Builders of model vehicles need a mount for a 540-size brushed motor. It holds the motor by its round body, with the shaft square to a flat deck or bulkhead. The shaft end faces the deck and carries a fan, pulley or gear, which turns in the space between motor and deck. Makes of motor differ a little in diameter. The builder must be able to set the motor's depth and turn its terminals to suit the wiring, and to change the motor later.

It is a cheap accessory, and price decides most sales. It works in damp air with occasional splashes, and takes knocks when the model hits something.

The maker is a small model-accessory firm with general metalworking, plastics and assembly. It buys in moulding, casting, machining, presswork, wire and tube forming, joining and surface finishing from local suppliers, and standard hardware from stockists.

| Target or limit | Value |
|---|---|
| Yearly volume | 20,000 |
| Motor can | 35.5 to 36.2 mm diameter, 50 mm long, plain over the middle 35 mm, cooling slots beyond; up to 200 g |
| Fixing to the deck | M3 screws from the motor's side |
| Free space for the driven part | 130 mm diameter, 30 mm high from the deck |
| Mount without motor | within 155 × 155 × 85 mm, to fit its box |
| Mass without motor | 75 g at most |
| Motor loads | 5 N thrust, 0.2 N m at stall, no slip |
| Knock | 10 g in any direction, no lasting bend |
| Running speed | 10,000 to 15,000 rpm, clear of resonance |
| Clamping | hobby hand tools; survives 0.6 N m on any screw the user tightens |
| Shaft to deck | square within 1° |
| Surroundings | −10 to 80 °C, damp |

# The design

**1. What the loads come to**

Thrust and weight together are 7 N, which is little. The knock governs. At 10 g, a 200 g motor in a holder of about 46 g gives 0.246 × 98 = 24 N, from any side. The other hard case is the user's screwdriver.

**2. Holding a can that varies by 0.7 mm**

Screws into the motor's end face would fix its depth and put a plate in the driven part's space. Grub screws would dent the thin can. A plastic clamp would creep on a hot motor and lose its grip. I choose a split steel sleeve, drawn in by one screw across two ears.

The sleeve is 30 mm high, so it fits on the 35 mm of plain can and leaves the slots open. It is formed to a 36.3 mm bore with a 5 mm split. On a 35.8 mm can the split is 3 mm and the ears lie parallel. That takes 2 mm of screw travel, or four turns at 0.5 mm pitch. A 35.5 mm can takes about six.

**3. Grip, and ears that survive a screwdriver**

A screw torque of 0.12 N m gives about 0.12 / (0.2 × 0.003) = 200 N. Friction under toothed washers may raise the torque needed to 0.25 N m. Bending the band down to the smallest can uses an estimated 60 N of that pull. The remaining 140 N, over 5.7 rad of wrap at a friction of 0.15, holds 120 N. Friction along the band cuts this to about 2 × 140 × (1 − e^−0.43) = 98 N, or 1.7 N m at the can's surface. Stall needs 0.2 N m.

At 0.6 N m the pull is about 1,000 N. The screw sits 23.75 mm from the motor's axis, about 5.9 mm out from where the strip leaves the can. In 1.5 mm strip, 30 mm high, the bending stress there is 1,000 × 5.9 / 11.25 = 524 MPa, and the pull itself adds 1,000 / 45 = 22 MPa, which makes 546 MPa at the skin. S355 yields at 355 MPa, so its skin would be about 50% over and the ears would take a set. I therefore take S600MC, which yields at 600 MPa or more, though it costs more. Inside the ear bend, the curve raises the bending stress to 1,000 × 5.4 / 11.25 × 1.29 = 619 MPa, or about 640 with the pull. That skin would yield slightly, but the ear holds, because the metal behind the skin stays elastic. A flat section folds at 1.5 times its yield, here 900 MPa. In 1 mm strip the bending stress would be 2.25 times as high, and the ear would fold. The thicker strip costs about 15 g.

The screw is as close in as the holes allow. Each 3.4 mm hole leaves 1.6 mm of flat before the bend, and the 6 mm washer clears the bend by 0.28 mm.

**4. Legs that go round the driven part**

Straight legs are the simplest. However, one that leaves the sleeve 55 mm up, below a 20 mm joint, is only 58 mm from the axis at 30 mm height, even with its foot in the corner of the 155 mm square. The driven part needs 65 mm. So each leg runs out level first and then drops.

Legs of 6 × 1.5 mm strip would bring the mount to about 89 g. Round wire is lighter, and bends equally well in every direction.

There are four legs at 90°, with the split midway between two of them. Each has a tail up the sleeve, a 53 mm arm 50 mm above the deck, a shin splayed 14° and a flat eyelet. The eyelets lie on a square of about 132 mm. The splay puts the knee about 20 mm inside the eyelet's axis, so a driver comes straight down on the deck screw.

**5. Wire thickness, squeezed from both sides**

In a knock along a diagonal, the two legs in line take an estimated three quarters of it, 9 N each. The feet are held flat but the arms give, so about two thirds of the moment comes on the foot: 9 × 49 × 2/3 = 294 N mm.

| Wire | Stress | Rocking speed of the motor (estimate) |
|---|---|---|
| 2.0 mm | 374 MPa, over yield | lower |
| 2.2 mm | 281 MPa | near 7,000 rpm |
| 2.5 mm | 192 MPa | near 9,000 rpm, too close to 10,000 |

I take 2.2 mm in S355. These stresses are for straight wire; the ankle bend adds about a third at its inner skin, which makes about 375 MPa. That is slightly over yield, but only in the skin, so any lasting bend should be too small to notice. A knock test must confirm it; if it doesn't, the wire must be of a stronger steel. The motor also sways near 3,500 rpm by estimate. It runs above both speeds and passes through them on starting.

**6. Joining wire to sleeve**

Each tail has 21 mm of straight wire against the sleeve, room for two resistance welds. The lower weld sits 10 mm above the arm, to keep its heat out of the shoulder bend. The nearest tails stand 45° from the split, so the band beside the ears stays free to flex. Screwed or riveted joints would add pieces and holes at four places.

**7. Bought parts**

- One M3 × 16 pan-head screw, ISO 7045, zinc plated. In the damp, a copper finish would eat away the zinc it touched on washer and nut. With the clamp slack it reaches 4.8 mm past the nut. A 12 mm screw would reach only 0.8 mm, which leaves little for easing the ears apart.
- One M3 nut, ISO 4032. A nut pressed into the ear would save the user a spanner but add an operation.
- Two toothed lock washers, DIN 6797 A, one under the head and one under the nut. The thread runs free, so torque sets the grip, and the teeth resist shaking.

The screw's line passes 8.2 mm from the nearest tail and 9.9 mm above the arm, so a driver's blade reaches the head.

**8. Making 20,000 sleeves and 80,000 legs**

- **Sleeve:** pierced and blanked from strip, then formed on a multi-slide. This asks for one thickness throughout, holes clear of the bends and rounded ear corners. S600MC springs back further than S355, so the tools must overbend it more. The ear bends have an inside radius of 1.5 mm, as tight as this steel should be bent at that thickness, and have to be tried in it. Tumbling takes off the burrs.
- **Leg:** bent from coil on a wire bender, eyelet first, then tumbled. All three main bends share one 3.3 mm centreline radius, and straights are left between them.
- **Frame:** zinc plated after welding, because the welds need bare steel. The open shape drains.

**9. Order of assembly**

1. Clamp the sleeve round a copper plug of the can's size.
2. Lay on the first leg, pin its eyelet to the fixture and weld the tail.
3. Weld the opposite leg, then the other two.
4. Plate the frame.
5. Put a washer on the screw and pass it through both ears.
6. Add the second washer and the nut, and leave the clamp slack for packing.

**10. Check against the brief**

| Target | Verdict |
|---|---|
| 20,000 a year | Press, wire-bending and welding work suits it; whether it repays its tooling is to be costed |
| Cans 35.5 to 36.2 mm | Small end met, with about 1.8 mm of split left at the screw. Large end to be tested: the slack bore may be 36.2 to 36.5 mm, so the ears may need easing apart |
| Cooling slots free | Met: 30 mm sleeve on 35 mm of plain can |
| Depth, terminals, motor change | Met: in the slack sleeve the motor turns, slides 5 mm with its slots free, and lifts out once the driven part is off |
| M3 fixing | Met: 3.4 mm eyelets |
| Free space 130 × 30 mm | Met: 154 mm between the shins at 30 mm height, and at least 33 mm under the can |
| 155 × 155 × 85 mm | Met: 140 × 140 × 76 mm |
| 75 g | Met: 65 g |
| Thrust and stall | Met by the sum in 3; friction to be tested |
| 10 g knock | To be tested; 281 MPa in straight wire against 355, but about 375 at the skin inside the ankle bend |
| Clear of resonance | To be tested; estimate 7,000 rpm against 10,000. Twisting about the shaft is still to be worked out |
| Hand tools | Met: cross-head driver and 5.5 mm spanner |
| 0.6 N m on the screw | Clamp screw met by the sum in 3: 546 MPa beside the ear against 900 to fold it, though the skin inside the ear bend yields slightly. Ear bends to be tried in S600MC. Eyelets under the deck screws to be tested |
| Square within 1° | To be tested; the welding fixture sets it |
| −10 to 80 °C, damp | Temperature met, all steel; plating to be tested in damp |
| Cheap | Not costed |

Weak spots I accept:

- The nut is loose, so the user needs a spanner as well as a driver.
- A 5.6 mm pan head only just reaches the crown of the eyelet's wire, so the deck screws should have washers.
- The mount is springy, and unsuitable for long running near 3,500 or 7,000 rpm.

design.py (build123d, millimetres) builds the pieces and their assembly, and ends with product, the parts list, where each made piece names the folder of its shop programs. Its other words: bodies: what moves as one, the first standing still; joins: how the copies of a body hold; joints: a tree, each at 0 in the pose drawn; stops: copies that meet at the end of a range; followers: pushed along until they touch; order: each copy with the way it comes from, and how far; show: about six seconds of the product at work; stands: false if it is held, hung or bolted down; mounted: what a wall, door or bench holds; comes_out: pulls right out; limbs: a latch, tab or flap that bends as part of its piece; carries: the load of its use; yearly: how many are made in a year; spec: the ratings, loads, sizes and flows of such a product; tolerances: datums, sizes and fits that matter, by piece.

FILE: design.py
"""Clamp-on motor mount: a split steel sleeve that stands on four welded wire legs."""
from math import asin, atan, cos, degrees, hypot, pi, radians, sin, sqrt, tan

from build123d import *


# Sleeve: it is formed to BORE and SPLIT, and stands drawn in by its screw to the can's size, where the ears lie parallel
CAN = 35.8  # 540-size motor can, 35.5 to 36.2 from make to make
BORE = CAN + 0.5  # sprung open with the screw slack, so that the largest can drops in
SPLIT = 5  # between the ears, at the slack screw
SHEET = 1.5
SLEEVE_H = 30
SLEEVE_TOP = 76
LAND = 1.6  # flat between the round band and an ear's bend
EAR_BEND = SHEET  # inside radius, as tight as S600MC should be bent
EAR_TIP = 28  # from the sleeve's axis
EAR_CORNER = 4
SCREW_OFFSET = 23.75  # from the sleeve's axis: as near to the bend as its holes can be pierced
CLEARANCE_HOLE = 3.4  # in the ears and the eyelets, for M3, ISO 273 medium

# Legs, along the middle of the wire; the four eyelets lie on a square of about 132
LEGS = 4
WIRE = 2.2
WIRE_BEND = 1.5 * WIRE  # shoulder, knee and ankle
TAIL_TOP = SLEEVE_TOP - 1.5
ARM_Z = 50
ARM = 53
SHIN_SPLAY = 14  # degrees off upright
EYE_BEND = (CLEARANCE_HOLE + WIRE) / 2
EYE_SIDE = 7  # from the ankle to the loop
EYE_FLARE = 20  # degrees, each side
EYE_GAP = 0.25  # by which the wire's end springs back from the foot

# Clamp screw ISO 7045, toothed lock washers DIN 6797 A, nut ISO 4032
THREAD, PITCH, SCREW_L = 3, 0.5, 16
HEAD_D, HEAD_H = 5.6, 2.4
RECESS_D, RECESS_W, RECESS_DEPTH = 3, 0.7, 1.6  # cross recess
WASHER_D, WASHER_BORE, WASHER_T = 6, 3.2, 0.4
WASHER_TEETH, WASHER_NOTCH = 6, 1.2  # the twisted teeth are drawn flat
NUT_AF, NUT_H = 5.5, 2.4  # the hexagon behind the left ear

# Worked out
BAND_R = (CAN + SHEET) / 2  # to the middle of the strip
OUTER_R = CAN / 2 + SHEET
GAP = round(SPLIT - pi * (BORE - CAN) * SCREW_OFFSET / BAND_R, 1)  # what the can leaves of the split
EAR_X = GAP / 2 + SHEET  # an ear's outer face
BEND_CENTRE = hypot(OUTER_R + EAR_BEND, LAND)  # from the sleeve's axis
BAND_END = degrees(asin((EAR_X + EAR_BEND) / BEND_CENTRE) + asin(LAND / BEND_CENTRE))  # from the split
EAR_FLAT = EAR_TIP - sqrt(BEND_CENTRE**2 - (EAR_X + EAR_BEND) ** 2)
SCREW_Z = SLEEVE_TOP - SLEEVE_H / 2
SEAT_X = EAR_X + WASHER_T  # where the head and the nut bear
EYE_CURL = 180 + 2 * EYE_FLARE
EYE_END = (CLEARANCE_HOLE * cos(radians(EYE_FLARE)) ** 2 - EYE_GAP) / sin(radians(2 * EYE_FLARE))


def make_sleeve():
    """A round band whose two ends turn outward as ears; the split faces -y."""
    with BuildPart() as sleeve:
        with BuildSketch():
            with BuildLine():
                band = CenterArc((0, 0), OUTER_R, BAND_END - 90, 360 - 2 * BAND_END)
                land = PolarLine(band @ 1, LAND, direction=band % 1)
                bend = JernArc(land @ 1, land % 1, EAR_BEND, BAND_END - 90)
                ear = PolarLine(bend @ 1, EAR_FLAT, direction=bend % 1)
                mirror([land, bend, ear], Plane.YZ)
                offset(amount=SHEET, side=Side.LEFT)
            make_face()
        extrude(amount=SLEEVE_H / 2, both=True)
        fillet(sleeve.edges().filter_by(Axis.X).group_by(Axis.Y)[0], EAR_CORNER)
        with Locations(Plane.YZ), Locations((-SCREW_OFFSET, 0)):
            Hole(CLEARANCE_HOLE / 2)
    return sleeve.part


def leg_corners():
    """Tail's tip, shoulder, knee, ankle, and the toe where the eyelet's loop starts."""
    tip = Vector(OUTER_R + WIRE / 2, 0, TAIL_TOP)
    shoulder = Vector(tip.X, 0, ARM_Z)
    knee = shoulder + Vector(ARM, 0, 0)
    ankle = knee + Vector(tan(radians(SHIN_SPLAY)), 0, -1) * (ARM_Z - WIRE / 2)
    toe = ankle + Vector(EYE_SIDE, 0, 0).rotate(Axis.Z, EYE_FLARE)
    return tip, shoulder, knee, ankle, toe


def make_leg():
    """One wire: an upright tail for the welds, a level arm, a shin and a pear-shaped eyelet."""
    with BuildPart() as leg:
        with BuildLine():
            stem = FilletPolyline(*leg_corners(), radius=WIRE_BEND)
            eye = JernArc(stem @ 1, stem % 1, EYE_BEND, -EYE_CURL)
            PolarLine(eye @ 1, EYE_END, direction=eye % 1)
        with BuildSketch(Plane(stem @ 0)):
            Circle(WIRE / 2)
        sweep()
    return leg.part


def make_clamp_screw():
    with BuildPart() as screw:
        Cylinder(HEAD_D / 2, HEAD_H, align=(Align.CENTER, Align.CENTER, Align.MIN))
        fillet(screw.edges().sort_by(Axis.Z)[-1], HEAD_H / 2)
        Cylinder(THREAD / 2, SCREW_L, align=(Align.CENTER, Align.CENTER, Align.MAX))
        chamfer(screw.edges().sort_by(Axis.Z)[0], 0.7 * PITCH)
        for plane in (Plane.XZ, Plane.YZ):
            with BuildSketch(plane), Locations((0, HEAD_H - RECESS_DEPTH / 2)):
                Trapezoid(RECESS_D, RECESS_DEPTH, 60, rotation=180)
            extrude(amount=RECESS_W / 2, both=True, mode=Mode.SUBTRACT)
    return screw.part


def make_washer():
    with BuildPart() as washer:
        with BuildSketch():
            Circle(WASHER_D / 2)
            Circle(WASHER_BORE / 2, mode=Mode.SUBTRACT)
            with PolarLocations(WASHER_D / 2, WASHER_TEETH, 180 / WASHER_TEETH):
                Rectangle(WASHER_NOTCH, WASHER_NOTCH, mode=Mode.SUBTRACT)
        extrude(amount=WASHER_T)
    return washer.part


def make_nut():
    with BuildPart() as nut:
        with BuildSketch():
            RegularPolygon(NUT_AF / 2, 6, major_radius=False)
        extrude(amount=NUT_H)
        Hole(THREAD / 2)
    return nut.part


if __name__ == "__main__":
    leg, washer = make_leg(), make_washer()
    assembly = Compound(children=[
        Location((0, 0, SCREW_Z)) * make_sleeve(),  # Sleeve-1
        *[place * leg for place in PolarLocations(0, LEGS, 180 / LEGS)],  # Leg
        Location((EAR_X, -SCREW_OFFSET, SCREW_Z), (0, 90, 0)) * washer,  # Washer-1
        Location((-EAR_X, -SCREW_OFFSET, SCREW_Z), (0, -90, 0)) * washer,  # Washer-2
        Location((SEAT_X, -SCREW_OFFSET, SCREW_Z), (0, 90, 0)) * make_clamp_screw(),  # Clamp screw-1
        Location((-SEAT_X, -SCREW_OFFSET, SCREW_Z), (0, -90, 0)) * make_nut(),  # Nut-1
    ])

# From slack, four turns lay the band on a can of 35.8 and six on one of 35.5; with no can, nine bring the ears' tips together.
LEVER = BAND_R + SCREW_OFFSET  # the band gives most at its back, opposite the split
OPEN = -degrees(atan((SPLIT - GAP) / LEVER))
SHUT = degrees(atan(GAP / (BAND_R + EAR_TIP)))
TIGHT = round(360 * (LEVER - WASHER_D / 2) * tan(radians(SHUT)) / PITCH)
OUT = -round(360 * (SCREW_L - 2 * SEAT_X) / PITCH)  # the screw leaves its nut
BAND_PULL = 200  # newtons in the band
KNOCK = 24  # newtons: 10 g on motor and sleeve
LEG_COPIES = [f"Leg-{n + 1}" for n in range(LEGS)]

product = {
    "name": "Clamp-on motor mount with wire legs",
    "yearly": 20000,
    "pieces": {
        "Sleeve": {"folder": "sleeve", "material": "structural steel S600MC", "finish": "zinc steel"},
        "Leg": {"folder": "leg", "material": "structural steel S355", "finish": "zinc steel"},
        "Clamp screw": {"bought": f"ISO7045 M{THREAD}x{SCREW_L}", "material": "steel", "finish": "zinc steel"},
        # The thread runs free, so that torque sets the grip; the washers' teeth lock head and nut
        "Washer": {"bought": f"toothed lock washer DIN 6797 A M{THREAD}", "material": "spring steel", "finish": "zinc steel"},
        "Nut": {"bought": f"ISO4032 M{THREAD}", "material": "steel", "finish": "zinc steel"},
    },
    # The washers go with the head and the nut
    "bodies": {"frame": ["Sleeve-1"], "screw": ["Clamp screw-1", "Washer-1"], "nut": ["Nut-1", "Washer-2"]},
    # The legs are welded on while the sleeve is clamped round a copper plug of the can's size.
    # Two resistance welds on each tail, the lower one 10 above the arm to keep its heat from the bend
    "joins": [[copy, "Sleeve-1", "weld"] for copy in LEG_COPIES],
    "joints": [{"name": "screw", "type": "hinge", "on": "frame", "moves": "screw", "at": [0, -SCREW_OFFSET, SCREW_Z],
                "axis": [-1, 0, 0]},
               {"name": "clamp", "type": "screw", "on": "screw", "moves": "nut", "at": [0, -SCREW_OFFSET, SCREW_Z],
                "axis": [1, 0, 0], "pitch": PITCH, "range": [OUT, TIGHT], "comes_out": True}],
    # The whole band bends; its left half swings about the back
    "limbs": [{"name": "band", "of": "Sleeve-1", "box": [[-CAN, -EAR_TIP - 1, -SLEEVE_H], [0, CAN, SLEEVE_H]],
               "at": [0, BAND_R, 0], "axis": [0, 0, 1], "range": [OPEN, SHUT], "with": ["Leg-2", "Leg-3"]}],
    "followers": [{"joint": "band", "between": ["band", "Washer-2"], "toward": -1}],
    "stops": [{"joint": "band", "at": SHUT, "between": ["band", "Sleeve-1"]},
              {"joint": "clamp", "at": TIGHT, "between": ["Washer-2", "band"]}],
    "order": [
        {"put": ["Sleeve-1"]},
        {"put": ["Leg-1"], "from": [1, 1, 0], "travel": 20},
        {"put": ["Leg-3"], "from": [-1, -1, 0], "travel": 20},
        {"put": ["Leg-2"], "from": [-1, 1, 0], "travel": 20},
        {"put": ["Leg-4"], "from": [1, -1, 0], "travel": 20},
        {"put": ["Washer-1"], "from": [1, 0, 0], "travel": 20},
        {"put": ["Clamp screw-1"], "from": [1, 0, 0], "travel": 20},
        {"put": ["Washer-2"], "from": [-1, 0, 0], "travel": 20},
        {"put": ["Nut-1"], "from": [-1, 0, 0], "travel": 20},
    ],
    "show": [{"move": {"screw": turn, "clamp": turn}, "seconds": seconds}
             for turn, seconds in ((OUT / 3, 2), (TIGHT, 2.5), (0, 1.5))],
    "carries": [{"on": ["Sleeve-1"], "newtons": 7}],  # a motor of 200 g and 5 N of thrust
    "stands": False, "mounted": LEG_COPIES,  # it can stand, but works screwed down by its eyelets
    # A springy mount: the motor sways on it near 3500 rpm and rocks near 7000, and is run above both.
    "spec": {"size": [140, 140, SLEEVE_TOP], "grams": 65, "rpm": 15000, "celsius": [-10, 80], "use": "model vehicle",
             "work": [{"drive": "clamp", "by": "hand", "out": "band", "travel": SHUT - OPEN, "newtons": BAND_PULL * LEVER}],
             "loads": [{"joint": "clamp", "newton_metres": 0.6},  # the full torque of an M3 screw of class 4.8; 0.12 to 0.25 grips
                       {"on": "Sleeve-1", "newtons": KNOCK, "way": [1, 0, 0]},
                       {"on": "Sleeve-1", "newtons": KNOCK, "way": [0, 0, -1]}]},
    # The sleeve is gauged drawn in (ISO 10579), where the blank's length sets bore and gap. Slack, its bore is 36.2 to 36.5.
    # The ears' holes may pull a little toward their bends.
    "tolerances": {
        "Sleeve": {"general": "ISO 2768-mK",
                   "datums": [[-BAND_R, 0, -SLEEVE_H / 2], [-CAN / 2, 0, 0], [-EAR_X, -SCREW_OFFSET, SLEEVE_H / 4]],
                   "features": [{"at": [0, 0, 0], "d": CAN, "size": [-0.1, 0.1]},
                                {"at": [GAP / 2, -SCREW_OFFSET, SLEEVE_H / 4], "place": 0.3},
                                *[{"at": [side * (EAR_X - SHEET / 2), -SCREW_OFFSET, 0], "d": CLEARANCE_HOLE, "size": [0, 0.3],
                                   "position": 0.3} for side in (-1, 1)]]},
        "Leg": {"general": "ISO 2768-cL"},  # the welding fixture pins the eyelets in place and level
    },
}
